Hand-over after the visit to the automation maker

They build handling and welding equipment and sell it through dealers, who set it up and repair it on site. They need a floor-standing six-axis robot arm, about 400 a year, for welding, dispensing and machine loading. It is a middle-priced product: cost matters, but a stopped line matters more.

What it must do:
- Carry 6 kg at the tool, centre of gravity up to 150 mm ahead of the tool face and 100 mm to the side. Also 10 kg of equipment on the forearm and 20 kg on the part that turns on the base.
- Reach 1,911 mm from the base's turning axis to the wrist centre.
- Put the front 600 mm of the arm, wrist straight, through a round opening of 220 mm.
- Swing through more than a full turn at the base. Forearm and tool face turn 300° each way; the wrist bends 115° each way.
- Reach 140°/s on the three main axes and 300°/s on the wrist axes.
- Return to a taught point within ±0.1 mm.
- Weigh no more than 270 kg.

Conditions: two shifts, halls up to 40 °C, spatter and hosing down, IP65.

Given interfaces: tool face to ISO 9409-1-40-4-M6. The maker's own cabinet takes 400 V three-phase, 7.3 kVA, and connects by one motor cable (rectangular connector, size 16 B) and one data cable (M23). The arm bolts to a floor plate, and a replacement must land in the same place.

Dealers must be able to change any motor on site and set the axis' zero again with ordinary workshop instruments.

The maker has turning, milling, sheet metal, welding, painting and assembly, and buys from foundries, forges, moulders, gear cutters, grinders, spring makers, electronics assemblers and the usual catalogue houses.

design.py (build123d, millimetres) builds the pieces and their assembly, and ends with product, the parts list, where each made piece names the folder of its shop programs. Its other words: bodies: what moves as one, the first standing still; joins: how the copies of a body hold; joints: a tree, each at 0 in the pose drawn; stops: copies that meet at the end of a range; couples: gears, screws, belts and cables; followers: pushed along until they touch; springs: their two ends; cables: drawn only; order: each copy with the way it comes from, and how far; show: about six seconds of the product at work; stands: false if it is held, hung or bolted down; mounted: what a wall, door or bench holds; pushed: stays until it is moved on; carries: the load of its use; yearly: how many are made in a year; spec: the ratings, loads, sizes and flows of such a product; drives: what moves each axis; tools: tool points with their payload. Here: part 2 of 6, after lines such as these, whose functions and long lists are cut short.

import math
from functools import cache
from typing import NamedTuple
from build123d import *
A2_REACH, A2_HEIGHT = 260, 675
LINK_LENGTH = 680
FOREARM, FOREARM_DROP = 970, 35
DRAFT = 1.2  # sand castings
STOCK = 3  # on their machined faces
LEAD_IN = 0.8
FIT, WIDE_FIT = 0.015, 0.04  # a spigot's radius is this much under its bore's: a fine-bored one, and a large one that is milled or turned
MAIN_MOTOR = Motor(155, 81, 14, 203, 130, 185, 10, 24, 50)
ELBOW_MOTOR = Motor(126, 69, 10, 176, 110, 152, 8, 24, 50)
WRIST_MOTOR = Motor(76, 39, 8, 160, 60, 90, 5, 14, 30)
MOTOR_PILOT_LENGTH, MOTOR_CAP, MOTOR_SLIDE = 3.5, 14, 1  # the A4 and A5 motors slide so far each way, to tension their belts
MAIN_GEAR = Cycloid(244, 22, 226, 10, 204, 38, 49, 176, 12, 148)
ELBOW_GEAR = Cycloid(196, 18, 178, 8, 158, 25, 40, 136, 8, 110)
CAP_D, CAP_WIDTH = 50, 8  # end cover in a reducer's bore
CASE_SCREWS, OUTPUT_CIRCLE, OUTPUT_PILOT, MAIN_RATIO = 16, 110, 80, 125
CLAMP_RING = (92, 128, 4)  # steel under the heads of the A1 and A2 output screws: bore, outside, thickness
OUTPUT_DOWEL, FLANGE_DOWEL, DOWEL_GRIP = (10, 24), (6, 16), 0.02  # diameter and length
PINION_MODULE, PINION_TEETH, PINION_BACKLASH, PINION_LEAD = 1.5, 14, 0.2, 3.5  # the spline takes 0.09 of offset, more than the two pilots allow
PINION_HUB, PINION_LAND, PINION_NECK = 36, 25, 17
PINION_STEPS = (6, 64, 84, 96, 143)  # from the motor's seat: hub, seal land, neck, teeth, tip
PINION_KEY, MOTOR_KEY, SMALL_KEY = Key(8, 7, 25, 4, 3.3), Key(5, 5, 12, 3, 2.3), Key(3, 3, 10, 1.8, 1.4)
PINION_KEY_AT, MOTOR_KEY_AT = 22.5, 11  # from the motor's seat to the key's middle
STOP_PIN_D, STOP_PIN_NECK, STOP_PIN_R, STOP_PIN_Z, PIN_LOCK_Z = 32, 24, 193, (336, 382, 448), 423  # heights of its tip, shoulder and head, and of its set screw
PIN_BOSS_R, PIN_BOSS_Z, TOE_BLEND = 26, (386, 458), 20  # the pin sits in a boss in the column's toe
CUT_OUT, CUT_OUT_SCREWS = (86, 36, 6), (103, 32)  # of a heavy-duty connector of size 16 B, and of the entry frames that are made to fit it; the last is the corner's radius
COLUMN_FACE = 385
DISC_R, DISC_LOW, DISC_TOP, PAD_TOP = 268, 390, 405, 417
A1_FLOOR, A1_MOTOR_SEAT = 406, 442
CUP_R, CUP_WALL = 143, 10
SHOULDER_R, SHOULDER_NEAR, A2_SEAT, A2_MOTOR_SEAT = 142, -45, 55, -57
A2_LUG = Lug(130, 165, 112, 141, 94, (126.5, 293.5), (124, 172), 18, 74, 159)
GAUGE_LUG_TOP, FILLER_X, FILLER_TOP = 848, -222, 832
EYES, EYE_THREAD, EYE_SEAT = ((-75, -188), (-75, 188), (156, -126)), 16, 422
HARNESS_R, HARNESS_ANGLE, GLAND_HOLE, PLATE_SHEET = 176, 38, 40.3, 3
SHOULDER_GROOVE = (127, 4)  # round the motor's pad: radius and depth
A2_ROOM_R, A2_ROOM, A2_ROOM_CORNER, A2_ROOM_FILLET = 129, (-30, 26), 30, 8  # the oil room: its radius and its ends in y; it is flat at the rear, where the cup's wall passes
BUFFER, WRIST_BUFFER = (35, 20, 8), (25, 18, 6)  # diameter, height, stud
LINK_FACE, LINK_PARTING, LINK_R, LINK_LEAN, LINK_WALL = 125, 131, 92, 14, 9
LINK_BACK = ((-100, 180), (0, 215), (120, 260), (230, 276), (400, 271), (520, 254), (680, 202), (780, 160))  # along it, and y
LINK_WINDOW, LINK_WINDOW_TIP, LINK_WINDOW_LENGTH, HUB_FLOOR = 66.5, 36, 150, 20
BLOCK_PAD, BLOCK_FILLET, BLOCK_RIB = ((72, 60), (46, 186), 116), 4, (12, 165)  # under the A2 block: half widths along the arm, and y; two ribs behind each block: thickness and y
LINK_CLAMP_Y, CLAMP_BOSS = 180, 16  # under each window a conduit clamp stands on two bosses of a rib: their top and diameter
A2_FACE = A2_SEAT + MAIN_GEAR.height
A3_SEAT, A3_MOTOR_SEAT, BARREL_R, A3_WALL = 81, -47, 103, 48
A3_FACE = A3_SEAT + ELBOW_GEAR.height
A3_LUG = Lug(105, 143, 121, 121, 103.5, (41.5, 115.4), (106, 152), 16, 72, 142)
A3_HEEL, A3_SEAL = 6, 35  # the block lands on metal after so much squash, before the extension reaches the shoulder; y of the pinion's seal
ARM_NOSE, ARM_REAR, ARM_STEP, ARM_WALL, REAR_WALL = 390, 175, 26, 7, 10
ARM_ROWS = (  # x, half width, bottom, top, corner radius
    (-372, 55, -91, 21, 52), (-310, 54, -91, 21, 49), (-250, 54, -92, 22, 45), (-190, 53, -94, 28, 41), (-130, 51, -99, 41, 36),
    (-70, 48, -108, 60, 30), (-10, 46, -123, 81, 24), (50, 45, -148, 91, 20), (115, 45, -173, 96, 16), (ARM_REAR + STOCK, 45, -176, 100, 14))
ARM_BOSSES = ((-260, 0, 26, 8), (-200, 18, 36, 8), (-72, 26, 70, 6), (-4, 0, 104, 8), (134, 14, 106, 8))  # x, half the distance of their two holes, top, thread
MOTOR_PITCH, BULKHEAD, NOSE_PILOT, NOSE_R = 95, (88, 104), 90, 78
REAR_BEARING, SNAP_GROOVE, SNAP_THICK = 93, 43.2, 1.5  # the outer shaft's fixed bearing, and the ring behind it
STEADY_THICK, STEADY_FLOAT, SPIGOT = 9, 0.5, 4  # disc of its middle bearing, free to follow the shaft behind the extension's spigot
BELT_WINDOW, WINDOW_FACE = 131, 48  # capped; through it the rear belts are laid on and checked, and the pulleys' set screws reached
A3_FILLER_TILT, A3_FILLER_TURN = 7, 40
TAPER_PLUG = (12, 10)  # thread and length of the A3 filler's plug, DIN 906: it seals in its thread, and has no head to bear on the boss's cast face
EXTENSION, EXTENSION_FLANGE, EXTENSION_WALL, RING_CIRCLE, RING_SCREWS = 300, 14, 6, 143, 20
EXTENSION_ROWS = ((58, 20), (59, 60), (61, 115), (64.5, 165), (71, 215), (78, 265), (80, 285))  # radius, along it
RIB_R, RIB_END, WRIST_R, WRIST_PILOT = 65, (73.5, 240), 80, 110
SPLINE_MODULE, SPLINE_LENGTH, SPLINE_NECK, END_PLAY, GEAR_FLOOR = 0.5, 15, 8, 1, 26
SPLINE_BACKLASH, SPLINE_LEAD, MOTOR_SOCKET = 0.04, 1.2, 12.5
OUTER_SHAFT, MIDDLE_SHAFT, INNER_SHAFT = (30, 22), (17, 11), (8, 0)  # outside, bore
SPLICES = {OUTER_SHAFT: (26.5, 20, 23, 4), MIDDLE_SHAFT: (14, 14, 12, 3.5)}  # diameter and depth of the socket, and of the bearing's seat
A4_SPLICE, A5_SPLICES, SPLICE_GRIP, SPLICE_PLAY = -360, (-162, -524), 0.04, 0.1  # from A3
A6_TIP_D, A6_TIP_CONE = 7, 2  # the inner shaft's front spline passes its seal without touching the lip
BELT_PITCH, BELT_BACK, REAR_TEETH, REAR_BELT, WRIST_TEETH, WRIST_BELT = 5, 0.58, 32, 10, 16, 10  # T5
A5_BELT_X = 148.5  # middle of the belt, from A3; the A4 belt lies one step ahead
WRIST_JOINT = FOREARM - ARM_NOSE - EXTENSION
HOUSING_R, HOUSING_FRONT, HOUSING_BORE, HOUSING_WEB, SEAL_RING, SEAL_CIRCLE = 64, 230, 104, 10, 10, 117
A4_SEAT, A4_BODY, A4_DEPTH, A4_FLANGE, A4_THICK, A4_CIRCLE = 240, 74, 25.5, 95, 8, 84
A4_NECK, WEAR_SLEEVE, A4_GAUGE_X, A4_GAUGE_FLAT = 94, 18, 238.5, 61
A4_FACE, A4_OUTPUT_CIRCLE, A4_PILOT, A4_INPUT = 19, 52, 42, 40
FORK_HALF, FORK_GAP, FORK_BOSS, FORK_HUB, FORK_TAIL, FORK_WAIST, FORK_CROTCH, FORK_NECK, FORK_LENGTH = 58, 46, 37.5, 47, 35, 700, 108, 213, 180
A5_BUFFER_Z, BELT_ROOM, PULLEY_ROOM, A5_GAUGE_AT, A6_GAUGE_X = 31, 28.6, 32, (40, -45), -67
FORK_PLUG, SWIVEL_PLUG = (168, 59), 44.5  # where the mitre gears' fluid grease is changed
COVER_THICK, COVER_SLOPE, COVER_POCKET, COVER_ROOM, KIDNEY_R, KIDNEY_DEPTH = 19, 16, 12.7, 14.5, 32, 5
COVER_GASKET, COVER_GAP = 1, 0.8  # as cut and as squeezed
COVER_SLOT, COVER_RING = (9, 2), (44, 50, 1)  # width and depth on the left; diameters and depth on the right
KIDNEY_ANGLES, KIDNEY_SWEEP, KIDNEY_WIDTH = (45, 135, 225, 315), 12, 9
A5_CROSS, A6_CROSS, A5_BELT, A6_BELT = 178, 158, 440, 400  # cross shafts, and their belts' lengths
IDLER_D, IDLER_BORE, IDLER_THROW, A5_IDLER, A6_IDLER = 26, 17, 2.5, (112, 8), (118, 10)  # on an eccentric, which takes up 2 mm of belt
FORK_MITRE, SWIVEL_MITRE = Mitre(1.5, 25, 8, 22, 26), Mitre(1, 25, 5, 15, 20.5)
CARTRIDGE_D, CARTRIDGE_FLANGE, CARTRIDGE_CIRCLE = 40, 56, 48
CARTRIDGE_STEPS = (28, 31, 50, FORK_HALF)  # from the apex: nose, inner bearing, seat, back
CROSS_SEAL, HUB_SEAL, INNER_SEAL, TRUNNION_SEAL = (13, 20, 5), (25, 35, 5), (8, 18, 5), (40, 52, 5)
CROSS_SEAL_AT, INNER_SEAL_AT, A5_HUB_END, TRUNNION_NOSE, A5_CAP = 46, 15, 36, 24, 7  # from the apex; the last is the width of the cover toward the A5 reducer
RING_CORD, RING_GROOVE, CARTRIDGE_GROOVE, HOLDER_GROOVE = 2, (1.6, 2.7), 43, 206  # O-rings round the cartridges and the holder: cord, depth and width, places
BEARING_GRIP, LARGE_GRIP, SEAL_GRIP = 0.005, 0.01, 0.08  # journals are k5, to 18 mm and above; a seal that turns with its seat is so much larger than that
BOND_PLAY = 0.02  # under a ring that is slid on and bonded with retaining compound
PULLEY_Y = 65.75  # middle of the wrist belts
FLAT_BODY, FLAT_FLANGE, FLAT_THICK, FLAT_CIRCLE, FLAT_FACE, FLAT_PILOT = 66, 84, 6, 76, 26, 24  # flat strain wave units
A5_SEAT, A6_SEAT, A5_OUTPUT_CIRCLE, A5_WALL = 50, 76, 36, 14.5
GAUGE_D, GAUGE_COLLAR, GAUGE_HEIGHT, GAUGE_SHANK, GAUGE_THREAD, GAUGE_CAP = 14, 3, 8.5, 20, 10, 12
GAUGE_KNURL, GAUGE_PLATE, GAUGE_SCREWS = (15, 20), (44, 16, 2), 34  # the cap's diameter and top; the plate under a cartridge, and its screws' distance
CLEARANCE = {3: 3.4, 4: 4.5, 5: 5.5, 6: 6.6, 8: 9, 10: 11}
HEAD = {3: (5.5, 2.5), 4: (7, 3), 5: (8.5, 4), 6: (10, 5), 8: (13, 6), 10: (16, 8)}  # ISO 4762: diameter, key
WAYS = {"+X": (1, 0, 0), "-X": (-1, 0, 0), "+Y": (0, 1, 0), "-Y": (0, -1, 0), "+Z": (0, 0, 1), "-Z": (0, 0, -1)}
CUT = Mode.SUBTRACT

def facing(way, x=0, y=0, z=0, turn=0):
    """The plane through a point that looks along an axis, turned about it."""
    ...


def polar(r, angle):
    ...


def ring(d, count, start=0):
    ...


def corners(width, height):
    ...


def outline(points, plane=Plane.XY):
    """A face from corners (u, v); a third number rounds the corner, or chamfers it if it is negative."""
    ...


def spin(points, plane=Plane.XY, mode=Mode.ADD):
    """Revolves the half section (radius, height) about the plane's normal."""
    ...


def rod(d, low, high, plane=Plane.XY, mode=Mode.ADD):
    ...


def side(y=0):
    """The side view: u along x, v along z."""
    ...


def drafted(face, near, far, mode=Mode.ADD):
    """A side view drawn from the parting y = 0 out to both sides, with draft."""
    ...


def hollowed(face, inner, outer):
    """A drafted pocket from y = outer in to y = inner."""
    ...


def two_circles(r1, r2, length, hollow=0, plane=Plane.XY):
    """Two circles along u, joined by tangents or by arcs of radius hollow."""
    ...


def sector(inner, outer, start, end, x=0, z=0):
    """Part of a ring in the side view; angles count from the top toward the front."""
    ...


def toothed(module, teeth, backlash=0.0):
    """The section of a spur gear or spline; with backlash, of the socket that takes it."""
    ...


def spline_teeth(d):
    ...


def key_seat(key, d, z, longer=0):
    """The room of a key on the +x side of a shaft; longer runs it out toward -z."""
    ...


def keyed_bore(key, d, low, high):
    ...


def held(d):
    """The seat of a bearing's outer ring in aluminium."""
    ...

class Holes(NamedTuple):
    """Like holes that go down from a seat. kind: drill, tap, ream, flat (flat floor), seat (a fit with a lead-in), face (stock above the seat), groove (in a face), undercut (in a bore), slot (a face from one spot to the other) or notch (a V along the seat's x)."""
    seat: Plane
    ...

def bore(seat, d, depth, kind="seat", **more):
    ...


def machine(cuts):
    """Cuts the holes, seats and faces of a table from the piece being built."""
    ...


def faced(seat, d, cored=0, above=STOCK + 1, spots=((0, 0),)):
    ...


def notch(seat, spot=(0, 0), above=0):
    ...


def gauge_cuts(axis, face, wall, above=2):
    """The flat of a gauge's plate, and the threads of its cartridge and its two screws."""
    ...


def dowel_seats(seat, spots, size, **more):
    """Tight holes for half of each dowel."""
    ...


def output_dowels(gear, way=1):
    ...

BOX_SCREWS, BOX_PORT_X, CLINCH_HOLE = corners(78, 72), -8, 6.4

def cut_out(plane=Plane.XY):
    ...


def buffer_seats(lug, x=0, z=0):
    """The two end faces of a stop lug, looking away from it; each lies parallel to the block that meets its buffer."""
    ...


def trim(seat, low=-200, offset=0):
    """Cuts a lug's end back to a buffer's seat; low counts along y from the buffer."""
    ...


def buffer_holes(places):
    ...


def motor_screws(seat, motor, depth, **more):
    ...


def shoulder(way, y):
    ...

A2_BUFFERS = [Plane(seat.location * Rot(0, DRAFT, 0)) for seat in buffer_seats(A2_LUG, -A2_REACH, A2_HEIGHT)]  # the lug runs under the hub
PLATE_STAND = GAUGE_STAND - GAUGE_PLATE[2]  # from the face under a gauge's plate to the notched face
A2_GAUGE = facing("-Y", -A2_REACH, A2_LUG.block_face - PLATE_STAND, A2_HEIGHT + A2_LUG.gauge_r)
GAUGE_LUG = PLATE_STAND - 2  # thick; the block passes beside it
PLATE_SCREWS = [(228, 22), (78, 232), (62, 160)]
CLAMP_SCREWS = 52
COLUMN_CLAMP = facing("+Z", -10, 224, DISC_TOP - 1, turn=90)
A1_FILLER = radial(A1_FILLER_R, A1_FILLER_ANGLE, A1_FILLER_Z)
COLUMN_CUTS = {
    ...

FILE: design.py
    "equipment holes": Holes(shoulder("-Y", SHOULDER_NEAR - 4), [polar(108, a) for a in (80, 90, 100, 180, 260, 270, 280)], 8, 10, "tap"),
    **gauge_cuts("A2", A2_GAUGE, GAUGE_LUG),
    **buffer_holes(A2_BUFFERS),
}


def tangent(centre, r, point, way):
    reach = Vector(point) - Vector(centre)
    return Vector(centre) + reach.normalized().rotate(Axis.Z, way * math.degrees(math.acos(r / reach.length))) * r


@cache
def column_neck():
    """The shoulder drum on its leaning web, whose front flange widens to the disc."""
    centre, toe, beak = (-A2_REACH, A2_HEIGHT), (-189, DISC_TOP - 2), (-98, 682)
    front, top = tangent(centre, SHOULDER_R, toe, -1), tangent(centre, SHOULDER_R, beak, 1)
    web = outline([(top.X, top.Y), beak, (-137, 640), (-137, 394), (-245, 394), (-245, toe[1]), (*toe, TOE_BLEND), (front.X, front.Y)])
    edges = [*web.edges().sort_by_distance((front + top) / 2)[1:], Edge.make_three_point_arc(front, (-A2_REACH - SHOULDER_R, A2_HEIGHT), top)]
    pocket = outline([(-146, 380), (-298, 533, 14), (-196, 533, 130), (-125, 612), (-110, 380)], side())
    with BuildPart() as neck:
        drafted(Face(Wire(edges)).moved(side().location), -82, 82)
        for y, way in ((SHOULDER_NEAR, -1), (A2_SEAT - 1, 1)):
            extrude(outline([(y, 900), (y, 540, 200), (way * 80, 390), (way * 100, 390), (way * 100, 900)], Plane.YZ), 500, dir=(-1, 0, 0), mode=CUT)
            hollowed(pocket, way * 8, way * 90)
        r, floor = SHOULDER_GROOVE[0], -SHOULDER_NEAR - SHOULDER_GROOVE[1]
        spin([(0, floor), (r - 1, floor, 2), (r + 1, floor + 12), (0, floor + 12)], shoulder("-Y", 0), CUT)
    return neck.part


@cache
def column_cup():
    with BuildPart() as cup:
        spin([(CUP_R - CUP_WALL - 8, 396), (CUP_R + 10, 396), (CUP_R + 10, 400), (CUP_R, 404, 8), (CUP_R, 760), (CUP_R - CUP_WALL, 760), (CUP_R - CUP_WALL, 402, 6)])
        rim = outline([(-170, 756), (32, 532, 120), (170, 506), (170, 800), (-170, 800)], side())
        hollowed(rim, 0, -150)
        hollowed(rim, 0, 150)
        trim(A2_BUFFERS[1], low=-40)
    return cup.part


@cache
def column_disc():
    fall = 300 * math.tan(math.radians(DRAFT))
    def roof(top):
        return outline([(-300, DISC_LOW), (300, DISC_LOW), (300, top - fall), (0, top), (-300, top - fall)], Plane.YZ.offset(-330))
    with BuildPart() as pad:  # raised behind the cup, with the lug of the A1 gauge
        extrude(outline([(-45, 0), (-40, -187, 10), (95, -195, 20), (170, -160, 20), (250, -62, 30), (306, 44, 6), (-40, 48)], Plane.XY.offset(DISC_LOW)), 40, dir=(0, 0, 1))
        extrude(roof(PAD_TOP), 660, dir=(1, 0, 0), mode=Mode.INTERSECT)
    with BuildPart() as disc:
        spin([(0, DISC_LOW), (DISC_R, DISC_LOW, 3), (DISC_R, 410), (0, 410)])
        extrude(roof(DISC_TOP), 660, dir=(1, 0, 0), mode=Mode.INTERSECT)
        add(pad.part)
        extrude(outline([(-140, -110), (-121, -226, 10), (-70, -250, 10), (-36, -190), (-36, -110)], Plane.XY.offset(DISC_LOW + 2)), DISC_TOP + 1 - DISC_LOW, dir=(0, 0, 1))  # low pad ahead of it
        for u, v in EYES:
            spin([(0, DISC_LOW + 2), (25, DISC_LOW + 2), (21, EYE_SEAT + 2), (0, EYE_SEAT + 2)], facing("+Z", u, v, turn=45))
        extrude(column_notch(), 60, dir=(0, 0, 1), mode=CUT)
    return disc.part


def column_notch():
    """Where the harness comes up from the drum."""
    with BuildSketch(Plane.XY.offset(370)) as notch:
        Polygon((60, 42), (320, 42), (320, 300), (104, 300), (70, 100), align=None)
        Circle(CUP_R + 2, mode=CUT)
    return notch.sketch


@cache
def column_lug():
    with BuildPart() as lug:
        drafted(sector(A2_LUG.inner - 2, A2_LUG.outer + 2, A2_LUG.meets[0] + 6, A2_LUG.meets[1] - 6, -A2_REACH, A2_HEIGHT), 0, A2_LUG.top)
        for seat in A2_BUFFERS:
            trim(seat)
    return lug.part


@cache
def column_body():
    x, z = -A2_REACH, A2_HEIGHT
    with BuildPart() as column:
        add([column_disc(), column_neck(), column_cup()])
        extrude(column_notch(), 47, dir=(0, 0, 1), mode=CUT)
        spin([(0, COLUMN_FACE - STOCK), (92, COLUMN_FACE - STOCK), (100, 395), (78, 404), (78, A1_MOTOR_SEAT + STOCK), (0, A1_MOTOR_SEAT + STOCK)])
        with BuildSketch(Plane.XY.offset(396)):  # ears for the A1 motor's screws
            with PolarLocations(MAIN_MOTOR.circle / 2 - 8, 4, 45):
                SlotCenterToCenter(16, 26)
        extrude(amount=A1_MOTOR_SEAT + STOCK - 396)
        rod(22, -12, 0, A1_FILLER)
        boss = [(u - STOP_PIN_R, sum(PIN_BOSS_Z) / 2 + v, 12 if min(u, v) > 0 else 3) for u, v in corners(2 * PIN_BOSS_R, PIN_BOSS_Z[1] - PIN_BOSS_Z[0])]
        drafted(outline(boss, side()), -PIN_BOSS_R - 2, PIN_BOSS_R + 2)
        spin([(0, 30), (125, 30), (124, A2_SEAT + STOCK), (0, A2_SEAT + STOCK)], shoulder("+Y", 0))
        spin([(0, 30), (122, 30), (120, 4 - SHOULDER_NEAR), (0, 4 - SHOULDER_NEAR)], shoulder("-Y", 0))
        extrude(outline([(x + u, z + v, 8) for u, v in corners(164, 164)], side(-40)), STOCK - A2_MOTOR_SEAT - 40, dir=(0, -1, 0), taper=4)
        add(column_lug())
        lug = outline([(x - 38, z + 129), (x + 38, z + 129), (x + 30, GAUGE_LUG_TOP, 10), (x - 30, GAUGE_LUG_TOP, 10)], side(A2_GAUGE.origin.Y - 2))
        extrude(lug, GAUGE_LUG + 2, dir=(0, 1, 0), taper=2)
        spin([(0, 795), (15, 795), (14, FILLER_TOP + 2), (0, FILLER_TOP + 2)], facing("+Z", FILLER_X, turn=60))
        spin([(0, -8), (38, -8), (36, 1), (0, STOCK)], COLUMN_CLAMP)
    return column.part


@cache
def column_room():
    """The A2 oil room, with its core's prints, and the cored A1 bores."""
    with BuildPart() as room:
        near, far = A2_ROOM
        with BuildSketch(side(far)) as section:
            with Locations((-A2_REACH, A2_HEIGHT)):
                Circle(A2_ROOM_R)
            split(bisect_by=Plane.YZ.offset(-CUP_R), keep=Keep.BOTTOM)
            fillet(section.vertices(), A2_ROOM_CORNER)
        extrude(amount=far - near)
        fillet(room.edges().filter_by(Plane.XZ), A2_ROOM_FILLET)
        spin([(0, -95), (58, -95), (62, near), (99, far), (99, 60), (96, 100), (0, 100)], shoulder("+Y", 0))
        spin([(0, 370), (37, 370), (37, A1_FLOOR + STOCK), (62, A1_FLOOR + STOCK, 3), (62, 460), (0, 460)])
    return room.part


@cache
def make_column():
    with BuildPart() as column:
        add(column_body())
        add(column_room(), mode=CUT)
        machine(COLUMN_CUTS)
    return column.part


PLATE_ENTRY = facing("+Z", *polar(HARNESS_R, HARNESS_ANGLE), PLATE_SHEET, turn=HARNESS_ANGLE + 90)
PLATE_CUTS = {"clinch nuts": Holes(PLATE_ENTRY, corners(*CUT_OUT_SCREWS), CLINCH_HOLE, PLATE_SHEET, through=True)}


def plate_outline():
    return outline([(120, 10, 6), (246, 10, 6), (236, 112, 150), (178, 196, 150), (66, 252, 6), (48, 140, 6), (106, 84, 20)])


@cache
def make_clamp_ring():
    inside, outside, thick = CLAMP_RING
    with BuildPart() as piece:
        rod(outside, 0, thick)
        rod(inside, 0, thick, mode=CUT)
        machine({"screws": Holes(facing("+Z", z=thick), ring(OUTPUT_CIRCLE, MAIN_GEAR.bolts), CLEARANCE[10], thick, through=True)})
    return piece.part


def plate_blank():
    with BuildSketch() as blank:
        add(plate_outline())
        add(cut_out(PLATE_ENTRY.offset(-PLATE_SHEET)), mode=CUT)
        with Locations(*PLATE_SCREWS):
            Circle(CLEARANCE[5] / 2, mode=CUT)
    return blank.face()


@cache
def make_cable_plate():
    with BuildPart() as plate:
        extrude(plate_blank(), PLATE_SHEET, dir=(0, 0, 1))
        machine(PLATE_CUTS)
    return plate.part


# ---------------------------------------------------------------- link arm

def hub_cuts(name, z, up, face, gear, lug):
    seat, floor, spots = facing("-Y", 0, face, z), facing("+Y", 0, face + HUB_FLOOR, z), ring(OUTPUT_CIRCLE, gear.bolts)
    return {
        f"{name} face": faced(seat, gear.output + 8, cored=70),
        f"{name} pilot": bore(seat, OUTPUT_PILOT, HUB_FLOOR + 4, cored=70, through=True),
        f"{name} screws": Holes(seat, spots, CLEARANCE[10], HUB_FLOOR + 1, through=True),
        f"{name} screw seats": faced(floor, CLAMP_RING[1] + 1, cored=70, above=3) if gear is MAIN_GEAR else faced(floor, 17.5, above=3, spots=spots),
        f"{name} dowels": dowel_seats(seat, output_dowels(gear, -1), OUTPUT_DOWEL),
        f"{name} block face": faced(facing("-Y", 0, lug.block_face, z + up * sum(lug.block) / 2), 62),
        f"{name} notch": notch(facing("-Y", 0, lug.block_face, z + up * lug.gauge_r, turn=90)),
    }


BLOCKS = ((0, 1, A2_LUG), (LINK_LENGTH, -1, A3_LUG))
LINK_CLAMPS = {name: facing("+Y", 0, LINK_CLAMP_Y, z + up * (lug.block[0] + BLOCK_RIB[0] / 2)) for name, (z, up, lug) in zip(("lower", "upper"), BLOCKS)}
LINK_EARTH = facing("+Y", 0, LINK_FACE + LINK_WALL - 0.7, 80)  # inside, behind the lower window
LINK_CUTS = {**hub_cuts("A2", 0, 1, A2_FACE, MAIN_GEAR, A2_LUG), **hub_cuts("A3", LINK_LENGTH, -1, A3_FACE, ELBOW_GEAR, A3_LUG),
             "earth seat": faced(LINK_EARTH, 12, above=2), "earth screw": bore(LINK_EARTH, 5, 10, "tap"),
             **{f"{name} clamp seats": faced(seat, CLAMP_BOSS + 4, spots=ring(CLAMP_SCREWS, 2)) for name, seat in LINK_CLAMPS.items()},
             **{f"{name} clamp screws": Holes(seat, ring(CLAMP_SCREWS, 2), 6, 11, "tap") for name, seat in LINK_CLAMPS.items()}}


def link_hull(wall):
    """Wide on the inner face and narrow on the bowed back, less a wall all round."""
    upright = Plane((0, LINK_PARTING + (3 if wall else 0), 0), (0, 0, 1), (0, 1, 0))
    r = LINK_R - wall - (1 if wall else 0)
    with BuildPart() as hull:
        extrude(two_circles(r, r, LINK_LENGTH, plane=upright), 150, dir=(0, 1, 0), taper=LINK_LEAN)
        with BuildSketch(Plane.YZ.offset(-120)):
            with BuildLine():
                back = Spline([(y - wall, z) for z, y in LINK_BACK])
                Polyline(back @ 1, (300, LINK_BACK[-1][0]), (300, LINK_BACK[0][0]), back @ 0)
            make_face()
        extrude(amount=240, dir=(1, 0, 0), mode=CUT)
        fillet(hull.faces().sort_by(Axis.Y)[-1].edges(), 6)
        if wall:
            fillet(hull.faces().sort_by(Axis.Y)[0].edges(), 4)
        else:
            extrude(two_circles(r, r, LINK_LENGTH, plane=upright), LINK_PARTING - LINK_FACE, dir=(0, -1, 0), taper=30)
    return hull.part


def stop_block(z, up, lug):
    half, (low, high) = lug.block_half + 0.5, (z + up * r for r in lug.block)
    with BuildPart() as block:
        extrude(outline([(-half, low, 4), (half, low, 4), (half, high, 4), (-half, high, 4)], side(LINK_FACE + 2)), LINK_FACE + 4 - lug.block_face, dir=(0, -1, 0), taper=DRAFT)
    return block.part


def a2_block():
    """It stands on a pad that spreads a crash into the hub and the side walls."""
    (near, low), (far, high), y = BLOCK_PAD
    with BuildPart() as block:
        extrude(outline([(-near, low, 16), (near, low, 16), (far, high, 24), (-far, high, 24)], side(LINK_FACE + 1)), LINK_FACE + 1 - y, dir=(0, -1, 0), taper=30)
        add(stop_block(*BLOCKS[0]))
        fillet(block.faces().filter_by_position(Axis.Y, y - 0.1, y + 0.1).sort_by(SortBy.AREA)[-1].inner_wires()[0].edges(), BLOCK_FILLET)
    return block.part


@cache
def link_body():
    with BuildPart() as link:
        add(link_hull(0))
        for z, face, r in ((0, A2_FACE, 86), (LINK_LENGTH, A3_FACE, 70)):
            spin([(0, face - STOCK), (r, face - STOCK), (r + 1.5, LINK_FACE + 2), (0, LINK_FACE + 2)], facing("+Y", z=z))
        add([a2_block(), stop_block(*BLOCKS[1])])
        for way, z in (("+Z", LINK_LENGTH), ("-X", 0)):  # pips on which the casting is located
            spin([(0, LINK_R - 6), (7, LINK_R - 6), (6, LINK_R + 7, 3), (0, LINK_R + 7)], facing(way, 0, LINK_PARTING, z, turn=30))
    return link.part


@cache
def link_room():
    """The inside with both windows, which carry the core."""
    with BuildPart() as room:
        add(link_hull(LINK_WALL))
        rod(150, LINK_FACE, A3_FACE + HUB_FLOOR + 2, facing("+Y", z=LINK_LENGTH), CUT)
        for z, up, face in ((0, 1, A2_FACE), (LINK_LENGTH, -1, A3_FACE)):
            window = two_circles(LINK_WINDOW, LINK_WINDOW_TIP, LINK_WINDOW_LENGTH, plane=Plane((0, 150, z), (0, 0, up), (0, 1, 0)))
            extrude(window, 150, dir=(0, 1, 0), taper=DRAFT)
            spin([(0, face - 35), (35, face - 35), (37, face + HUB_FLOOR + 2), (LINK_WINDOW - 1, face + HUB_FLOOR + 2), (LINK_WINDOW - 1, 155), (0, 155)], facing("+Y", z=z))
        half, top, floor = BLOCK_RIB[0] / 2, BLOCK_RIB[1], LINK_FACE + LINK_WALL
        for z, up, lug in BLOCKS:  # behind each block, two ribs go from wall to wall
            first, second = sorted((z + up * (lug.block[0] + half), z + up * (lug.block[1] - half)))
            ribs = [(floor - 2, first - half - 22), (floor + 6, first - half - 1, 8), (top, first - half + 1, 3), (top, first + half - 1, 3), (floor + 8, first + half + 1, 6)]
            ribs += [(y, first + second - at, *r) for y, at, *r in ribs[::-1]]
            extrude(outline(ribs, Plane.YZ), LINK_R, both=True, mode=CUT)
        r, foot = CLAMP_BOSS / 2, floor - 2 - LINK_CLAMP_Y
        for seat in LINK_CLAMPS.values():
            for spot in ring(CLAMP_SCREWS, 2):
                spin([(0, foot), (r + 2, foot), (r, STOCK, 2), (0, STOCK)], seat.shift_origin(seat.from_local_coords(spot)), CUT)
    return room.part


@cache
def make_link_arm():
    with BuildPart() as link:
        add(link_body())
        add(link_room(), mode=CUT)
        machine(LINK_CUTS)
    return link.part


# ---------------------------------------------------------------- arm housing

def forearm(way, x, rise=0):
    return facing(way, x, 0, rise - FOREARM_DROP)


WRIST_MOTOR_SEATS = {"A4": forearm("+X", ARM_REAR - ARM_STEP, -MOTOR_PITCH), "A5": forearm("+X", ARM_REAR, MOTOR_PITCH), "A6": forearm("+X", ARM_REAR)}
A3_MOTOR = facing("-Y", y=A3_MOTOR_SEAT, turn=45)
STEP_Z = -FOREARM_DROP - MOTOR_PITCH / 2
A3_BUFFERS = buffer_seats(A3_LUG)
RING = ring(RING_CIRCLE, RING_SCREWS, 180 / RING_SCREWS)
RING_DOWEL = [(RING_CIRCLE / 2, 0)]
A3_GAUGE = facing("-Y", 0, A3_LUG.block_face - PLATE_STAND, -A3_LUG.gauge_r, turn=-20)  # its plate lies along the arm's belly
WINDOW = facing("+Y", BELT_WINDOW, WINDOW_FACE, -FOREARM_DROP)
ARM_FILLER = Plane(Rot(0, A3_FILLER_TURN, 0) * Plane((0, 56, -108), (1, 0, 0), (0, *polar(1, A3_FILLER_TILT - 90))).location)  # leans, so that its way opens behind the reducer
ARM_CUTS = {
    "A3 face": faced(facing("+Y", y=A3_SEAT), 2 * BARREL_R + 1, cored=146),
    "A3 seat": bore(facing("+Y", y=A3_SEAT), ELBOW_GEAR.body, ELBOW_GEAR.depth + 2, cored=146),
    "A3 screws": Holes(facing("+Y", y=A3_SEAT), ring(ELBOW_GEAR.circle, CASE_SCREWS, 180 / CASE_SCREWS), 8, 19, "tap"),
    "seal way": bore(facing("+Y", y=A3_WALL + 2), 44, A3_WALL + 2 - A3_SEAL, "flat"),
    "pinion hole": bore(facing("+Y", y=A3_SEAL), 30, 11, "flat", through=True),
    "seal seat": bore(facing("+Y", y=A3_SEAL), 40, 7, cored=30),
    "window face": faced(WINDOW, 62, above=2),
    "belt window": bore(WINDOW, CAP_D, 11, through=True),
    "A3 motor face": faced(A3_MOTOR, 190, cored=100),
    "A3 motor seat": bore(A3_MOTOR, ELBOW_MOTOR.pilot, 20, cored=100, through=True),
    "A3 motor screws": motor_screws(A3_MOTOR, ELBOW_MOTOR, 15),
    **gauge_cuts("A3", A3_GAUGE, GAUGE_LUG),
    "nose face": faced(forearm("-X", -ARM_NOSE), 2 * NOSE_R + 6, cored=80),
    "nose pilot": bore(forearm("-X", -ARM_NOSE), NOSE_PILOT, SPIGOT + STEADY_THICK + 2 * STEADY_FLOAT, cored=80),
    "nose dowel": dowel_seats(forearm("-X", -ARM_NOSE), RING_DOWEL, FLANGE_DOWEL),
    "nose screws": Holes(forearm("-X", -ARM_NOSE), RING, 6, 13, "tap"),
    **{f"{axis} motor seat": Holes(WRIST_MOTOR_SEATS[axis], [(0, MOTOR_SLIDE), (0, -MOTOR_SLIDE)], WRIST_MOTOR.pilot + 0.2, REAR_WALL + 1, "flat", cored=52) for axis in ("A4", "A5")},
    "A6 motor seat": bore(WRIST_MOTOR_SEATS["A6"], WRIST_MOTOR.pilot, REAR_WALL + 1, cored=52),
    **{f"{axis} motor screws": motor_screws(seat, WRIST_MOTOR, 9.5) for axis, seat in WRIST_MOTOR_SEATS.items()},
    "bearing face": faced(forearm("+X", BULKHEAD[1]), 50, above=2),
    "shaft hole": bore(forearm("+X", BULKHEAD[1]), 38, BULKHEAD[1] - BULKHEAD[0] + 1, "flat", through=True),
    "bearing seat": bore(forearm("+X", BULKHEAD[1]), held(42), BULKHEAD[1] - REAR_BEARING, cored=38),
    "snap ring groove": bore(forearm("+X", REAR_BEARING + 7 + SNAP_THICK + 0.1), SNAP_GROOVE, SNAP_THICK + 0.1, "undercut", cored=42),
    **{f"boss {k + 1}": faced(facing("+Z", x, 0, top), 36 if half else 28, above=8 if half > 20 else 2, spots=sorted({(0, -half), (0, 0), (0, half)})) for k, (x, half, top, _) in enumerate(ARM_BOSSES)},
    **{f"boss {k + 1} holes": Holes(facing("+Z", x, 0, top), sorted({(0, -half), (0, half)}), m, 10, "tap") for k, (x, half, top, m) in enumerate(ARM_BOSSES)},
    "oil filler": bore(ARM_FILLER, TAPER_PLUG[0], 15, "tap", point=0.6),
    "oil way": bore(ARM_FILLER, 8, 34, "drill", point=0.6),
    **buffer_holes(A3_BUFFERS),
}

def arm_loft(wall):
    """Round at the neck and a tall box at the motors; top and bottom are ridged for draft."""
    sections = []
    for x, half, low, high, r in ARM_ROWS:
        half, low, high, r = half - wall, low + wall, high - wall, r - wall
        fall = half * math.tan(math.radians(1.5))
        sections.append(outline([(half, low + fall, r), (half, high - fall, r), (0, high), (-half, high - fall, r), (-half, low + fall, r), (0, low)], Plane.YZ.offset(x - bool(wall))))
    return Solid.make_loft([s.outer_wire() for s in sections])


def rear_cut(depth):
    """All that lies behind the stepped motor face, once that is moved in by depth."""
    x, z = ARM_REAR - depth, STEP_Z + max(depth, 0)
    extrude(outline([(x, 150), (x, z), (x - ARM_STEP, z), (x - ARM_STEP, -220), (220, -220), (220, 150)], side(70)), 140, dir=(0, -1, 0), mode=CUT)


@cache
def arm_lug():
    """Under the front buffer it reaches on as a heel."""
    inner, outer, top, (start, end) = *A3_LUG[:3], A3_LUG.meets
    section = [(88, 36), (outer, 52, 6), (outer, top, 3), (inner, top, 3), (inner, A3_SEAT - 4), (88, A3_SEAT - 4)]
    with BuildPart() as lug:
        revolve(outline(section, Plane((0, 0, 0), (0, 0, 1), (-1, 0, 0))).rotate(Axis.Y, 4 - end), Axis.Y, end - start - 8)
        trim(A3_BUFFERS[0])
        trim(A3_BUFFERS[1], low=-BUFFER[0] / 2 - 3)
        trim(A3_BUFFERS[1], offset=BUFFER[1] - A3_HEEL)
    return lug.part


@cache
def arm_body():
    with BuildPart() as arm:
        add(arm_loft(0))
        rear_cut(0.5 - STOCK)
        nose = ARM_NOSE + STOCK
        spin([(0, 335), (52, 335), (58, 356, 25), (NOSE_R, 368, 4), (NOSE_R, nose), (0, nose)], forearm("-X", 0))
        spin([(0, 8), (72, 8), (BARREL_R, 44, 14), (BARREL_R - 1, A3_SEAT + STOCK), (0, A3_SEAT + STOCK)], facing("+Y"))
        spin([(0, A3_WALL + 2), (ELBOW_GEAR.body / 2 - 4, A3_WALL + 2, 3), (ELBOW_GEAR.body / 2 - 2.5, 90), (0, 90)], facing("+Y"), CUT)  # oil room
        extrude(outline([(u, v, 9) for u, v in corners(134, 134)], A3_MOTOR.offset(-24)), 24 + STOCK, dir=(0, -1, 0), taper=3)
        add(arm_lug())
        gauge = A3_GAUGE.origin
        extrude(outline([(-30, -90), (30, -90), (27, gauge.Z - 22, 10), (-27, gauge.Z - 2, 10)], side(gauge.Y - 2)), GAUGE_LUG + 2, dir=(0, 1, 0))  # lug of the A3 gauge
        spin([(0, -8), (31, -8), (30, 2), (0, 2)], WINDOW)
        pads = [(Face(Wire.make_circle(12)) if not half else two_circles(12, 12, 2 * half)).moved(facing("+Z", x, -half, top + 2, 90).location) for x, half, top, _ in ARM_BOSSES]
        extrude(pads, 28, dir=(0, 0, -1))
        rod(24, -20, 0, ARM_FILLER)
    return arm.part


@cache
def arm_room():
    """The inside with the cored bores, which carry the core."""
    with BuildPart() as room:
        add(arm_loft(ARM_WALL))
        rear_cut(REAR_WALL)
        rod(200, -390, -340, forearm("+X", 0), CUT)
        spin([(0, 320), (44, 320), (44, 350), (42, 365), (42, 430), (0, 430)], forearm("-X", 0))
        rod(100, BULKHEAD[0], BULKHEAD[1] + 1.5, forearm("+X", 0), CUT)  # bulkhead of the outer shaft's bearing
        rod(PINION_LAND + 29, A3_SEAL - 10, A3_WALL, facing("+Y"), CUT)  # boss of the pinion's seal
        add([Solid.make_cylinder(11, 28, facing("-Y", u, -22, v)) for u, v in ring(ELBOW_MOTOR.circle, 4)], mode=CUT)
        add([Solid.make_cylinder(10, 18, facing("-Z", x, y, top)) for x, half, top, _ in ARM_BOSSES[:2] + ARM_BOSSES[4:] for y in {-half, half}], mode=CUT)  # metal under the tapped bosses
        spin([(0, 20), (52, 20), (50, 85), (0, 85)], facing("-Y"))
        add([Solid.make_cylinder(27, REAR_WALL + 30, seat.offset(-REAR_WALL - 5)) for seat in WRIST_MOTOR_SEATS.values()])
    return room.part


@cache
def make_arm_housing():
    with BuildPart() as arm:
        add(arm_body())
        add(arm_room(), mode=CUT)
        rear_cut(0)
        machine(ARM_CUTS)
    return arm.part


# ---------------------------------------------------------------- extension and shafts

EXTENSION_CUTS = {
    "rear screws": Holes(facing("-Z"), RING, CLEARANCE[6], EXTENSION_FLANGE, through=True),
    "wrist screws": Holes(facing("+Z", z=EXTENSION), RING, 6, 13, "tap"),
    "rear dowel": Holes(facing("-Z"), RING_DOWEL, FLANGE_DOWEL[0] + DOWEL_GRIP, EXTENSION_FLANGE, "ream", through=True),
    "wrist dowel": dowel_seats(facing("+Z", z=EXTENSION), RING_DOWEL, FLANGE_DOWEL),
}


@cache
def extension_body():
    end = EXTENSION + 2
    with BuildPart() as tube:
        with BuildSketch(Plane.XZ):
            with BuildLine():
                skin = Spline(EXTENSION_ROWS)
                Polyline(skin @ 1, (WRIST_R, end), (0, end), (0, -6), (47, -6), (47, -2), (NOSE_R, -2), (NOSE_R, EXTENSION_FLANGE + 1), (RIB_R - 3, EXTENSION_FLANGE + 3.4), skin @ 0)
            make_face()
        revolve(axis=Axis.Z)
        sections = [outline([(r - 11, -9), (r, -3.5, 3), (r, 3.5, 3), (r - 11, 9)], Plane.XY.offset(z)).outer_wire() for r, z in ((RIB_R, 10), (RIB_R, EXTENSION_ROWS[0][1]), RIB_END)]
        with PolarLocations(0, 4):  # four ribs, which run out in the cone
            add(Solid.make_loft(sections, ruled=True))
    return tube.part


@cache
def extension_room():
    wall = [(r - EXTENSION_WALL, z) for r, z in EXTENSION_ROWS[:5]]
    with BuildPart() as room:
        spin([(0, -40), (38, -40), (38, 8), *wall, (69, 245, 10), (52, 278, 10), (52, EXTENSION + 35), (0, EXTENSION + 35)])
    return room.part


@cache
def make_extension():
    with BuildPart() as tube:
        add(extension_body())
        add(extension_room(), mode=CUT)
        spigot = NOSE_PILOT / 2 - FIT
        spin([(0, -SPIGOT), (spigot, -SPIGOT, -LEAD_IN), (spigot, 0), (90, 0), (90, -9), (0, -9)], mode=CUT)
        spin([(RIB_R + 0.6, EXTENSION_FLANGE), (90, EXTENSION_FLANGE), (90, EXTENSION_FLANGE + 4), (RIB_R + 0.6, EXTENSION_FLANGE + 4)], mode=CUT)
        spin([(0, EXTENSION - 6), (WRIST_PILOT / 2, EXTENSION - 6), (WRIST_PILOT / 2, EXTENSION, -LEAD_IN), (90, EXTENSION), (90, 310), (0, 310)], mode=CUT)
        machine(EXTENSION_CUTS)
    return tube.part


class Shaft(NamedTuple):
    """One length of a long shaft; z runs forward from its rear end or shoulder."""
    size: tuple
    rear: float  # x from A3
    front: float
    ends: tuple  # rear and front: key, spline, tip (a thinner spline), socket or spigot
    shoulders: tuple = ()  # x; between them the tube keeps its stock size

    @property
    def length(self):
        return self.rear - self.front

    @property
    def journal(self):
        return self.size[0] - BOND_PLAY

    @property
    def splines(self):
        """Diameter, start of the teeth, and start of the neck behind them."""
        places = ((0, SPLINE_LENGTH), (self.length - SPLINE_LENGTH, self.length - SPLINE_LENGTH - SPLINE_NECK))
        return [(A6_TIP_D if kind == "tip" else self.size[0], *place) for kind, place in zip(self.ends, places) if kind in ("spline", "tip")]


PULLEY_WIDTH, PULLEY_HUB = REAR_BELT + 5, 10
PULLEY_SCREW = PULLEY_WIDTH / 2 + PULLEY_HUB / 2  # from the belt's middle
A4_BELT_X, STEADY_X = A5_BELT_X - ARM_STEP, SPIGOT + STEADY_FLOAT - ARM_NOSE
MIDDLE_BEARING = A4_SPLICE + SPLICES[OUTER_SHAFT][1]  # the front faces of the bearings between the shafts
INNER_BEARINGS = (A5_SPLICES[0] - SPLICES[MIDDLE_SHAFT][1] - SPLICES[MIDDLE_SHAFT][3], A5_SPLICES[1] + SPLICES[MIDDLE_SHAFT][1])
A4_SHAFT = Shaft(OUTER_SHAFT, A4_BELT_X - 3.5, A4_SPLICE, ("key", "socket"), (REAR_BEARING, A4_SPLICE))
A4_FRONT_SHAFT = Shaft(OUTER_SHAFT, A4_SPLICE, A4_SEAT + A4_INPUT - SPLINE_LENGTH + END_PLAY - FOREARM, ("spigot", "spline"), (A4_SPLICE, STEADY_X + 7))
A5_SHAFT = Shaft(MIDDLE_SHAFT, A5_BELT_X - 4, A5_SPLICES[0], ("key", "spigot"))
A5_MIDDLE_SHAFT = Shaft(MIDDLE_SHAFT, *A5_SPLICES, ("socket", "socket"), (A5_SPLICES[0], MIDDLE_BEARING + SPLICES[OUTER_SHAFT][3]))
A5_FRONT_SHAFT = Shaft(MIDDLE_SHAFT, A5_SPLICES[1], A5_CROSS + A5_HUB_END - SPLINE_LENGTH - FOREARM, ("spigot", "spline"))
A6_SHAFT = Shaft(INNER_SHAFT, ARM_REAR - WRIST_MOTOR.shaft_length + MOTOR_SOCKET - END_PLAY, A6_CROSS - GEAR_FLOOR + END_PLAY - FOREARM, ("spline", "tip"))
SHAFT_KEYS = {A4_SHAFT: A4_SHAFT.rear - A4_BELT_X + PULLEY_SCREW, A5_SHAFT: A5_SHAFT.rear - A5_BELT_X + PULLEY_SCREW}  # the middles of the pulleys' keys


def spline_neck(d):
    return d - 4.5 * SPLINE_MODULE - 0.15


def shaft_end(s, k):
    """The section of the rear (0) or front (1) end from the bore outward, as radius and depth. Splines are chamfered to the roots of their teeth, so that they find their sockets."""
    kind, hole, tip = s.ends[k], s.size[1] / 2, (A6_TIP_D - BOND_PLAY) / 2
    r = s.size[0] / 2 + 0.5 if (s.rear, s.front)[k] in s.shoulders else s.journal / 2
    if kind == "tip":
        return [(hole, 0), (tip, 0, -SPLINE_LEAD), (tip, SPLINE_LENGTH + SPLINE_NECK), (r, SPLINE_LENGTH + SPLINE_NECK + A6_TIP_CONE)]
    if kind in ("key", "spline"):
        return [(hole, 0), (r, 0, -LEAD_IN if kind == "key" else -SPLINE_LEAD)]
    d, depth, seat, width = SPLICES[s.size]
    if kind == "spigot":
        return [(hole, SPLICE_PLAY - depth), ((d + SPLICE_GRIP) / 2, SPLICE_PLAY - depth, -0.5), ((d + SPLICE_GRIP) / 2, 0), (r, 0)]
    return [(hole, depth + width), ((seat + BOND_PLAY) / 2, depth + width), ((seat + BOND_PLAY) / 2, depth, -0.3), (d / 2, depth), (d / 2, 0, -0.4), (r, 0)]


def shaft_section(s):
    r, stock = s.journal / 2, s.size[0] / 2 + 0.5
    steps = [(radius, s.rear - x) for x, radii in zip(s.shoulders, ((r, stock), (stock, r))) if s.front < x < s.rear for radius in radii]
    return [*shaft_end(s, 0), *steps, *[(p[0], s.length - p[1], *p[2:]) for p in shaft_end(s, 1)[::-1]]]


def long_shaft(s):
    with BuildPart() as shaft:
        spin(shaft_section(s))
        for d, teeth, neck in s.splines:
            spin([(spline_neck(d) / 2, neck), (d, neck), (d, neck + SPLINE_NECK), (spline_neck(d) / 2, neck + SPLINE_NECK)], mode=CUT)
            gaps = Face(Wire.make_circle(d), [toothed(SPLINE_MODULE, spline_teeth(d)).outer_wire()])
            extrude(gaps.moved(Pos(0, 0, teeth)), SPLINE_LENGTH, dir=(0, 0, 1), mode=CUT)
        if s in SHAFT_KEYS:
            add(key_seat(SMALL_KEY, s.size[0], SHAFT_KEYS[s], longer=SHAFT_KEYS[s]), mode=CUT)
    return shaft.part


@cache
def make_a4_shaft():
    return long_shaft(A4_SHAFT)


@cache
def make_a4_front_shaft():
    return long_shaft(A4_FRONT_SHAFT)


@cache
def make_a5_shaft():
    return long_shaft(A5_SHAFT)


@cache
def make_a5_middle_shaft():
    return long_shaft(A5_MIDDLE_SHAFT)


@cache
def make_a5_front_shaft():
    return long_shaft(A5_FRONT_SHAFT)


@cache
def make_a6_shaft():
    return long_shaft(A6_SHAFT)


def turned(section, cuts=None, groove=()):
    """groove: the diameter of its floor, and its two sides."""
    with BuildPart() as piece:
        spin(section)
        if groove:
            floor, low, high = groove
            spin([(floor / 2, low), (floor, low), (floor, high), (floor / 2, high)], mode=CUT)
        machine(cuts or {})
    return piece.part


def ring_groove(bore_d, z):
    return bore_d - 2 * RING_GROOVE[0], z, z + RING_GROOVE[1]


STEADY_SECTION = [(held(42) / 2, 0, -0.5), (NOSE_PILOT / 2 - FIT, 0, -0.5), (NOSE_PILOT / 2 - FIT, STEADY_THICK, -LEAD_IN), (19.2, STEADY_THICK), (19.2, 7), (held(42) / 2, 7)]


@cache
def make_shaft_steady():
    return turned(STEADY_SECTION)


PINION_TIP = PINION_MODULE * (PINION_TEETH + 2)
PINION_KEYWAY = (PINION_KEY_AT + PINION_KEY.length / 2 + 1, PINION_KEY_AT + PINION_KEY.length / 2 + 7)  # relief where the broach runs out


@cache
def make_pinion():
    hub, land, neck, teeth, tip = PINION_STEPS
    shaft = MAIN_MOTOR.shaft / 2 + 0.01
    with BuildPart() as pinion:
        spin([(shaft, hub, -0.5), (PINION_HUB / 2, hub, -1), (PINION_HUB / 2, land, -3), (PINION_LAND / 2, land), (PINION_LAND / 2, neck - 1.5), (PINION_TIP / 2, neck - 1), (PINION_TIP / 2, neck), (PINION_NECK / 2, neck), (PINION_NECK / 2, teeth), (0, teeth),
              (0, MAIN_MOTOR.shaft_length), (shaft, MAIN_MOTOR.shaft_length)])
        extrude(toothed(PINION_MODULE, PINION_TEETH).moved(Pos(0, 0, teeth)), tip - teeth, dir=(0, 0, 1))
        spin([(PINION_TIP / 2 - PINION_LEAD, tip), (PINION_TIP / 2 + 1, tip - PINION_LEAD - 1), (PINION_TIP / 2 + 1, tip)], mode=CUT)  # lead-in, to the roots of the teeth
        rod(CLEARANCE[6], 0, tip, mode=CUT)
        rod(31, *PINION_KEYWAY, mode=CUT)
        keyed_bore(PINION_KEY, MAIN_MOTOR.shaft, hub, PINION_KEYWAY[0])
    return pinion.part


# ---------------------------------------------------------------- wrist

WEB_FRONT = A4_SEAT + A4_FACE
SEAL_SCREWS = ring(SEAL_CIRCLE, 16, 180 / 16)
HOUSING_SECTION = [
    (HOUSING_BORE / 2, HOUSING_FRONT, -LEAD_IN), (HOUSING_R, HOUSING_FRONT, -0.5), (HOUSING_R, WRIST_JOINT - EXTENSION_FLANGE), (WRIST_R, WRIST_JOINT - EXTENSION_FLANGE, -1.5), (WRIST_R, WRIST_JOINT, -0.5),
    (WRIST_PILOT / 2 - WIDE_FIT, WRIST_JOINT), (WRIST_PILOT / 2 - WIDE_FIT, WRIST_JOINT + 4, -LEAD_IN), (45, WRIST_JOINT + 4, -0.5), (45, WEB_FRONT + HOUSING_WEB),
    (A4_PILOT / 2, WEB_FRONT + HOUSING_WEB), (A4_PILOT / 2, WEB_FRONT, -0.5), (HOUSING_BORE / 2, WEB_FRONT)]
A4_GAUGE = facing("-X", -A4_GAUGE_FLAT, 0, A4_GAUGE_X)
HOUSING_CUTS = {
    "flange screws": Holes(facing("+Z", z=WRIST_JOINT), RING, CLEARANCE[6], EXTENSION_FLANGE, through=True),
    "output screws": Holes(facing("+Z", z=WEB_FRONT + HOUSING_WEB), ring(A4_OUTPUT_CIRCLE, 8, 22.5), CLEARANCE[4], HOUSING_WEB, through=True),
    "ring screws": Holes(facing("-Z", z=HOUSING_FRONT), SEAL_SCREWS, 4, 8, "tap"),
    "flange dowel": Holes(facing("+Z", z=WRIST_JOINT), RING_DOWEL, FLANGE_DOWEL[0] + DOWEL_GRIP, EXTENSION_FLANGE, "ream", through=True),
    **gauge_cuts("A4", A4_GAUGE, A4_GAUGE_FLAT - HOUSING_BORE / 2 + 1, above=HOUSING_R - A4_GAUGE_FLAT),
}
SEAL_FRONT = HOUSING_FRONT - SEAL_RING
SEAL_RING_SECTION = [(55, SEAL_FRONT, -0.5), (HOUSING_R, SEAL_FRONT, -1), (HOUSING_R, HOUSING_FRONT, -0.5), (HOUSING_BORE / 2 - WIDE_FIT, HOUSING_FRONT), (HOUSING_BORE / 2 - WIDE_FIT, HOUSING_FRONT + 3, -0.5),
                     (48.5, HOUSING_FRONT + 3), (48.5, SEAL_FRONT + 7), (55, SEAL_FRONT + 7)]
SEAL_RING_CUTS = {"screws": Holes(facing("-Z", z=SEAL_FRONT), SEAL_SCREWS, CLEARANCE[4], SEAL_RING, through=True)}
HOLDER_FRONT = A5_CROSS + FORK_MITRE.back
HOLDER_SEAT, HOLDER_BACK = held(37) / 2, A4_SEAT - A4_DEPTH
HOLDER_SECTION = [(HOLDER_SEAT, HOLDER_FRONT, -0.5), (A4_BODY / 2 - FIT, HOLDER_FRONT, -LEAD_IN), (A4_BODY / 2 - FIT, HOLDER_BACK, -0.5), (HUB_SEAL[1] / 2, HOLDER_BACK, -0.5), (HUB_SEAL[1] / 2, HOLDER_BACK - HUB_SEAL[2]),
                  (16.5, HOLDER_BACK - HUB_SEAL[2]), (16.5, HOLDER_FRONT + 7), (HOLDER_SEAT, HOLDER_FRONT + 7)]


@cache
def make_wrist_housing():
    return turned(HOUSING_SECTION, HOUSING_CUTS)


@cache
def make_seal_ring():
    return turned(SEAL_RING_SECTION, SEAL_RING_CUTS)


@cache
def make_bearing_holder():
    return turned(HOLDER_SECTION, groove=ring_groove(A4_BODY, HOLDER_GROOVE))


def fork_outline(inset=0.0, plane=Plane.XY):
    return two_circles(FORK_HUB - inset, FORK_TAIL - inset, FORK_LENGTH, FORK_WAIST + inset, plane)


CARTRIDGE_SCREWS, FLAT_SCREWS = ring(CARTRIDGE_CIRCLE, 4, 45), ring(FLAT_CIRCLE, 12, 15)
RIGHT_COVER_SCREWS = [(-33, 0), (0, 33), (0, -33), (100, 25), (100, -25), (193, 19), (193, -19)]
LEFT_COVER_SCREWS = [(140, 20), (140, -20)]
KIDNEY_SCREWS = [polar(KIDNEY_R, a + b) for a in KIDNEY_ANGLES for b in (-7.5, 7.5)]


def plug_cuts(name, seat, wall):
    return {f"{name} seat": faced(seat, 20), name: bore(seat, 12, 14.5, "tap"), f"{name} way": bore(seat, 8, wall, "drill", through=True)}


def cartridge_cuts(name, way, x, depth):
    back, seat = (facing(way, x, WAYS[way][1] * y) for y in (FORK_HALF, CARTRIDGE_STEPS[2]))
    return {f"{name} recess": bore(back, CARTRIDGE_FLANGE + 1, FORK_HALF - CARTRIDGE_STEPS[2], "flat"), f"{name} seat": bore(seat, CARTRIDGE_D, depth, through=True), f"{name} screws": Holes(seat, CARTRIDGE_SCREWS, 3, 6.5, "tap")}


A5_GAUGE = Plane(facing("+Y", y=FORK_HALF).location * Pos(*polar(*A5_GAUGE_AT)))
FORK_PLUGS = {name: facing(way, FORK_PLUG[0], 0, WAYS[way][2] * FORK_PLUG[1]) for name, way in (("filler", "+Z"), ("drain", "-Z"))}
FORK_CUTS = {
    "rear face": faced(facing("+X", A4_SEAT), 104),
    "A4 seat": bore(facing("+X", A4_SEAT), A4_BODY, A4_SEAT - HOLDER_FRONT),
    "gear room": bore(facing("+X", HOLDER_FRONT), 46, HOLDER_FRONT - A6_CROSS + FORK_MITRE.back, "flat"),
    "A6 bearing seat": bore(facing("+X", A6_CROSS - FORK_MITRE.back), held(37), 7),
    "A6 relief": bore(facing("+X", A6_CROSS - FORK_MITRE.back - 7), 33, 2, "flat"),
    "A4 screws": Holes(facing("+X", A4_SEAT), ring(A4_CIRCLE, 12, 15), 3, 9, "tap"),
    **cartridge_cuts("A6 cross", "+Y", A6_CROSS, 40),
    **cartridge_cuts("trunnion", "+Y", 0, 14),
    "right cover screws": Holes(facing("+Y", y=FORK_HALF), RIGHT_COVER_SCREWS, 4, 7.5, "tap"),
    **cartridge_cuts("A5 cross", "-Y", A5_CROSS, 40),
    "A5 recess": bore(facing("-Y", y=-FORK_HALF), FLAT_FLANGE + 0.4, FORK_HALF - A5_SEAT + FLAT_THICK, "flat"),
    "A5 seat": bore(facing("-Y", y=FLAT_THICK - A5_SEAT), FLAT_BODY, 8, through=True),
    "A5 screws": Holes(facing("-Y", y=FLAT_THICK - A5_SEAT), FLAT_SCREWS, 3, 8, "tap", through=True),
    "left cover screws": Holes(facing("-Y", y=-FORK_HALF), LEFT_COVER_SCREWS, 4, 7.5, "tap"),
    "A5 idler screw": Holes(facing("-Y", y=-FORK_HALF), [A5_IDLER], 4, 9, "tap"),
    "A6 idler screw": Holes(facing("+Y", y=FORK_HALF), [A6_IDLER], 4, 9, "tap"),
    "A5 gauge": bore(A5_GAUGE, GAUGE_THREAD, 14.5, "tap"),
    "A5 gauge way": bore(A5_GAUGE, 6, FORK_HALF - FORK_BOSS, "drill", through=True),
    "A4 notch": notch(facing("-Y", A4_GAUGE_X, -A4_NECK / 2), above=2.5),
    **{name: cut for plug, seat in FORK_PLUGS.items() for name, cut in plug_cuts(plug, seat, FORK_PLUG[1] - 21).items()},
    "buffers": Holes(facing("-X", FORK_CROTCH), [(0, A5_BUFFER_Z), (0, -A5_BUFFER_Z)], WRIST_BUFFER[2], 2 * WRIST_BUFFER[2] + 2, "tap", above=0.5),  # the nose ring meets them at 131.7 degrees
}


NECK_R = (A4_NECK + 0.04) / 2


@cache
def fork_body():
    with BuildPart() as fork:
        bulb = [(0, 70), (32, 70), (43, 110, 90), (62, 156, 70), (59, FORK_NECK, 3), (A4_FLANGE / 2 + 2, FORK_NECK + 2), (A4_FLANGE / 2 + 2, A4_SEAT + 2), (0, A4_SEAT + 2)]
        spin(bulb, facing("+X"))
        drafted(fork_outline(-1.2, side()), -FORK_HALF - 2.5, FORK_HALF + 2.5)
    return fork.part


@cache
def fork_room():
    """The gap between the arms, with a boss on each."""
    with BuildPart() as gap:
        extrude(outline([(-80, -FORK_GAP), (FORK_CROTCH, -FORK_GAP, 22), (FORK_CROTCH, FORK_GAP, 22), (-80, FORK_GAP)], Plane.XY.offset(-75)), 150, dir=(0, 0, 1))
        for way in ("+Y", "-Y"):
            spin([(0, FORK_BOSS), (FORK_HUB - 2, FORK_BOSS), (FORK_HUB - 0.5, FORK_GAP + 1), (0, FORK_GAP + 1)], facing(way), CUT)
    return gap.part


@cache
def fork_gear_room():
    """The cored way to the gears, with its print."""
    with BuildPart() as room:
        spin([(0, 142), (19, 142, 6), (19.5, HOLDER_FRONT + 3), (33, HOLDER_FRONT + 3, 3), (34, A4_SEAT + 25), (0, A4_SEAT + 25)], facing("+X"))
    return room.part


@cache
def make_fork():
    with BuildPart() as fork:
        add(fork_body())
        add([fork_room(), fork_gear_room()], mode=CUT)
        for way in ("+Y", "-Y"):
            rod(500, FORK_HALF, FORK_HALF + 5, facing(way), CUT)
        spin([(NECK_R, FORK_NECK), (70, FORK_NECK), (70, A4_SEAT + 3), (NECK_R, A4_SEAT + 3)], facing("+X"), CUT)  # seat of the lip seal's wear sleeve
        machine(FORK_CUTS)
    return fork.part


def belt_pocket(length):
    return two_circles(BELT_ROOM / 2, BELT_ROOM / 2, length)


def cover_slot(width):
    """Joins the left cover's two tail screws."""
    x, half = LEFT_COVER_SCREWS[0]
    return two_circles(width / 2, width / 2, 2 * half, plane=Plane(COVER_TOP.location * Pos(x, -half) * Rot(0, 0, 90)))


def kidney(angle, plane=Plane.XY, width=KIDNEY_WIDTH):
    with BuildSketch(plane) as pocket:
        SlotArc(Edge.make_circle(KIDNEY_R, start_angle=angle - KIDNEY_SWEEP, end_angle=angle + KIDNEY_SWEEP), width)
    return pocket.sketch


COVER_TOP = facing("+Z", z=COVER_THICK)
RIGHT_COVER_SEAT, LEFT_COVER_SEAT = 5, 9  # under the screws' heads


def cover_cuts(span, idler, screws, seat):
    return {"pulley rooms": Holes(facing("-Z"), [(0, 0), (span, 0)], PULLEY_ROOM, COVER_ROOM, "flat"), "idler room": Holes(facing("-Z"), [(idler[0], -idler[1])], IDLER_D + 2 * IDLER_THROW + 2, COVER_POCKET, "flat"),
            "screw seats": Holes(COVER_TOP, screws, 8, COVER_THICK - seat, "flat"), "screws": Holes(facing("+Z", z=seat), screws, CLEARANCE[4], seat, through=True)}


RIGHT_COVER_CUTS = {**cover_cuts(A6_CROSS, A6_IDLER, RIGHT_COVER_SCREWS, RIGHT_COVER_SEAT), "hub ring": bore(COVER_TOP, COVER_RING[1], COVER_RING[2], "groove", cored=COVER_RING[0]),
                    "way to the A5 gauge": Holes(facing("-Z"), [polar(A5_GAUGE_AT[0], -A5_GAUGE_AT[1])], GAUGE_KNURL[0] + 2, COVER_THICK, through=True)}
LEFT_COVER_CUTS = {**cover_cuts(A5_CROSS, A5_IDLER, LEFT_COVER_SCREWS, LEFT_COVER_SEAT), "hub screws": Holes(COVER_TOP.offset(-KIDNEY_DEPTH), KIDNEY_SCREWS, CLEARANCE[4], COVER_THICK - KIDNEY_DEPTH, through=True)}


def fork_cover(length, cuts, kidneys=()):
    with BuildPart() as cover:
        extrude(fork_outline(), COVER_THICK - COVER_SLOPE, dir=(0, 0, 1))
        extrude(fork_outline(plane=COVER_TOP.offset(-COVER_SLOPE)), COVER_SLOPE, dir=(0, 0, 1), taper=30)
        extrude(belt_pocket(length), COVER_POCKET, dir=(0, 0, 1), mode=CUT)
        for angle in kidneys:
            extrude(kidney(angle, COVER_TOP), KIDNEY_DEPTH, dir=(0, 0, -1), mode=CUT)
        if kidneys:
            extrude(cover_slot(COVER_SLOT[0]), COVER_SLOT[1], dir=(0, 0, -1), mode=CUT)
        machine(cuts)
    return cover.part


@cache
def make_right_cover():
    return fork_cover(A6_CROSS, RIGHT_COVER_CUTS)


@cache
def make_left_cover():
    return fork_cover(A5_CROSS, LEFT_COVER_CUTS, KIDNEY_ANGLES)


def cover_gasket(cover):
    with BuildPart() as gasket:
        extrude(cover.faces().sort_by(Axis.Z)[0], COVER_GASKET, dir=(0, 0, 1))
    return gasket.part


@cache
def make_right_gasket():
    return cover_gasket(make_right_cover())


@cache
def make_left_gasket():
    return cover_gasket(make_left_cover())


ECCENTRIC_SHOULDER, ECCENTRIC_TOP = (PULLEY_Y - FORK_HALF + way * WRIST_BELT / 2 for way in (-1, 1))
ECCENTRIC_SECTION = [(0, 0), (IDLER_BORE / 2 + 1.25, 0, -0.3), (IDLER_BORE / 2 + 1.25, ECCENTRIC_SHOULDER), ((IDLER_BORE + BEARING_GRIP) / 2, ECCENTRIC_SHOULDER), ((IDLER_BORE + BEARING_GRIP) / 2, ECCENTRIC_TOP, -0.5), (0, ECCENTRIC_TOP)]


def sunk(seat, spots, screw, depth, thick):
    """Counterbored clearance holes."""
    return {"screw seats": Holes(seat, spots, HEAD[screw][0] + 0.5, depth, "flat"), "screws": Holes(seat.offset(-depth), spots, CLEARANCE[screw], thick - depth, through=True)}
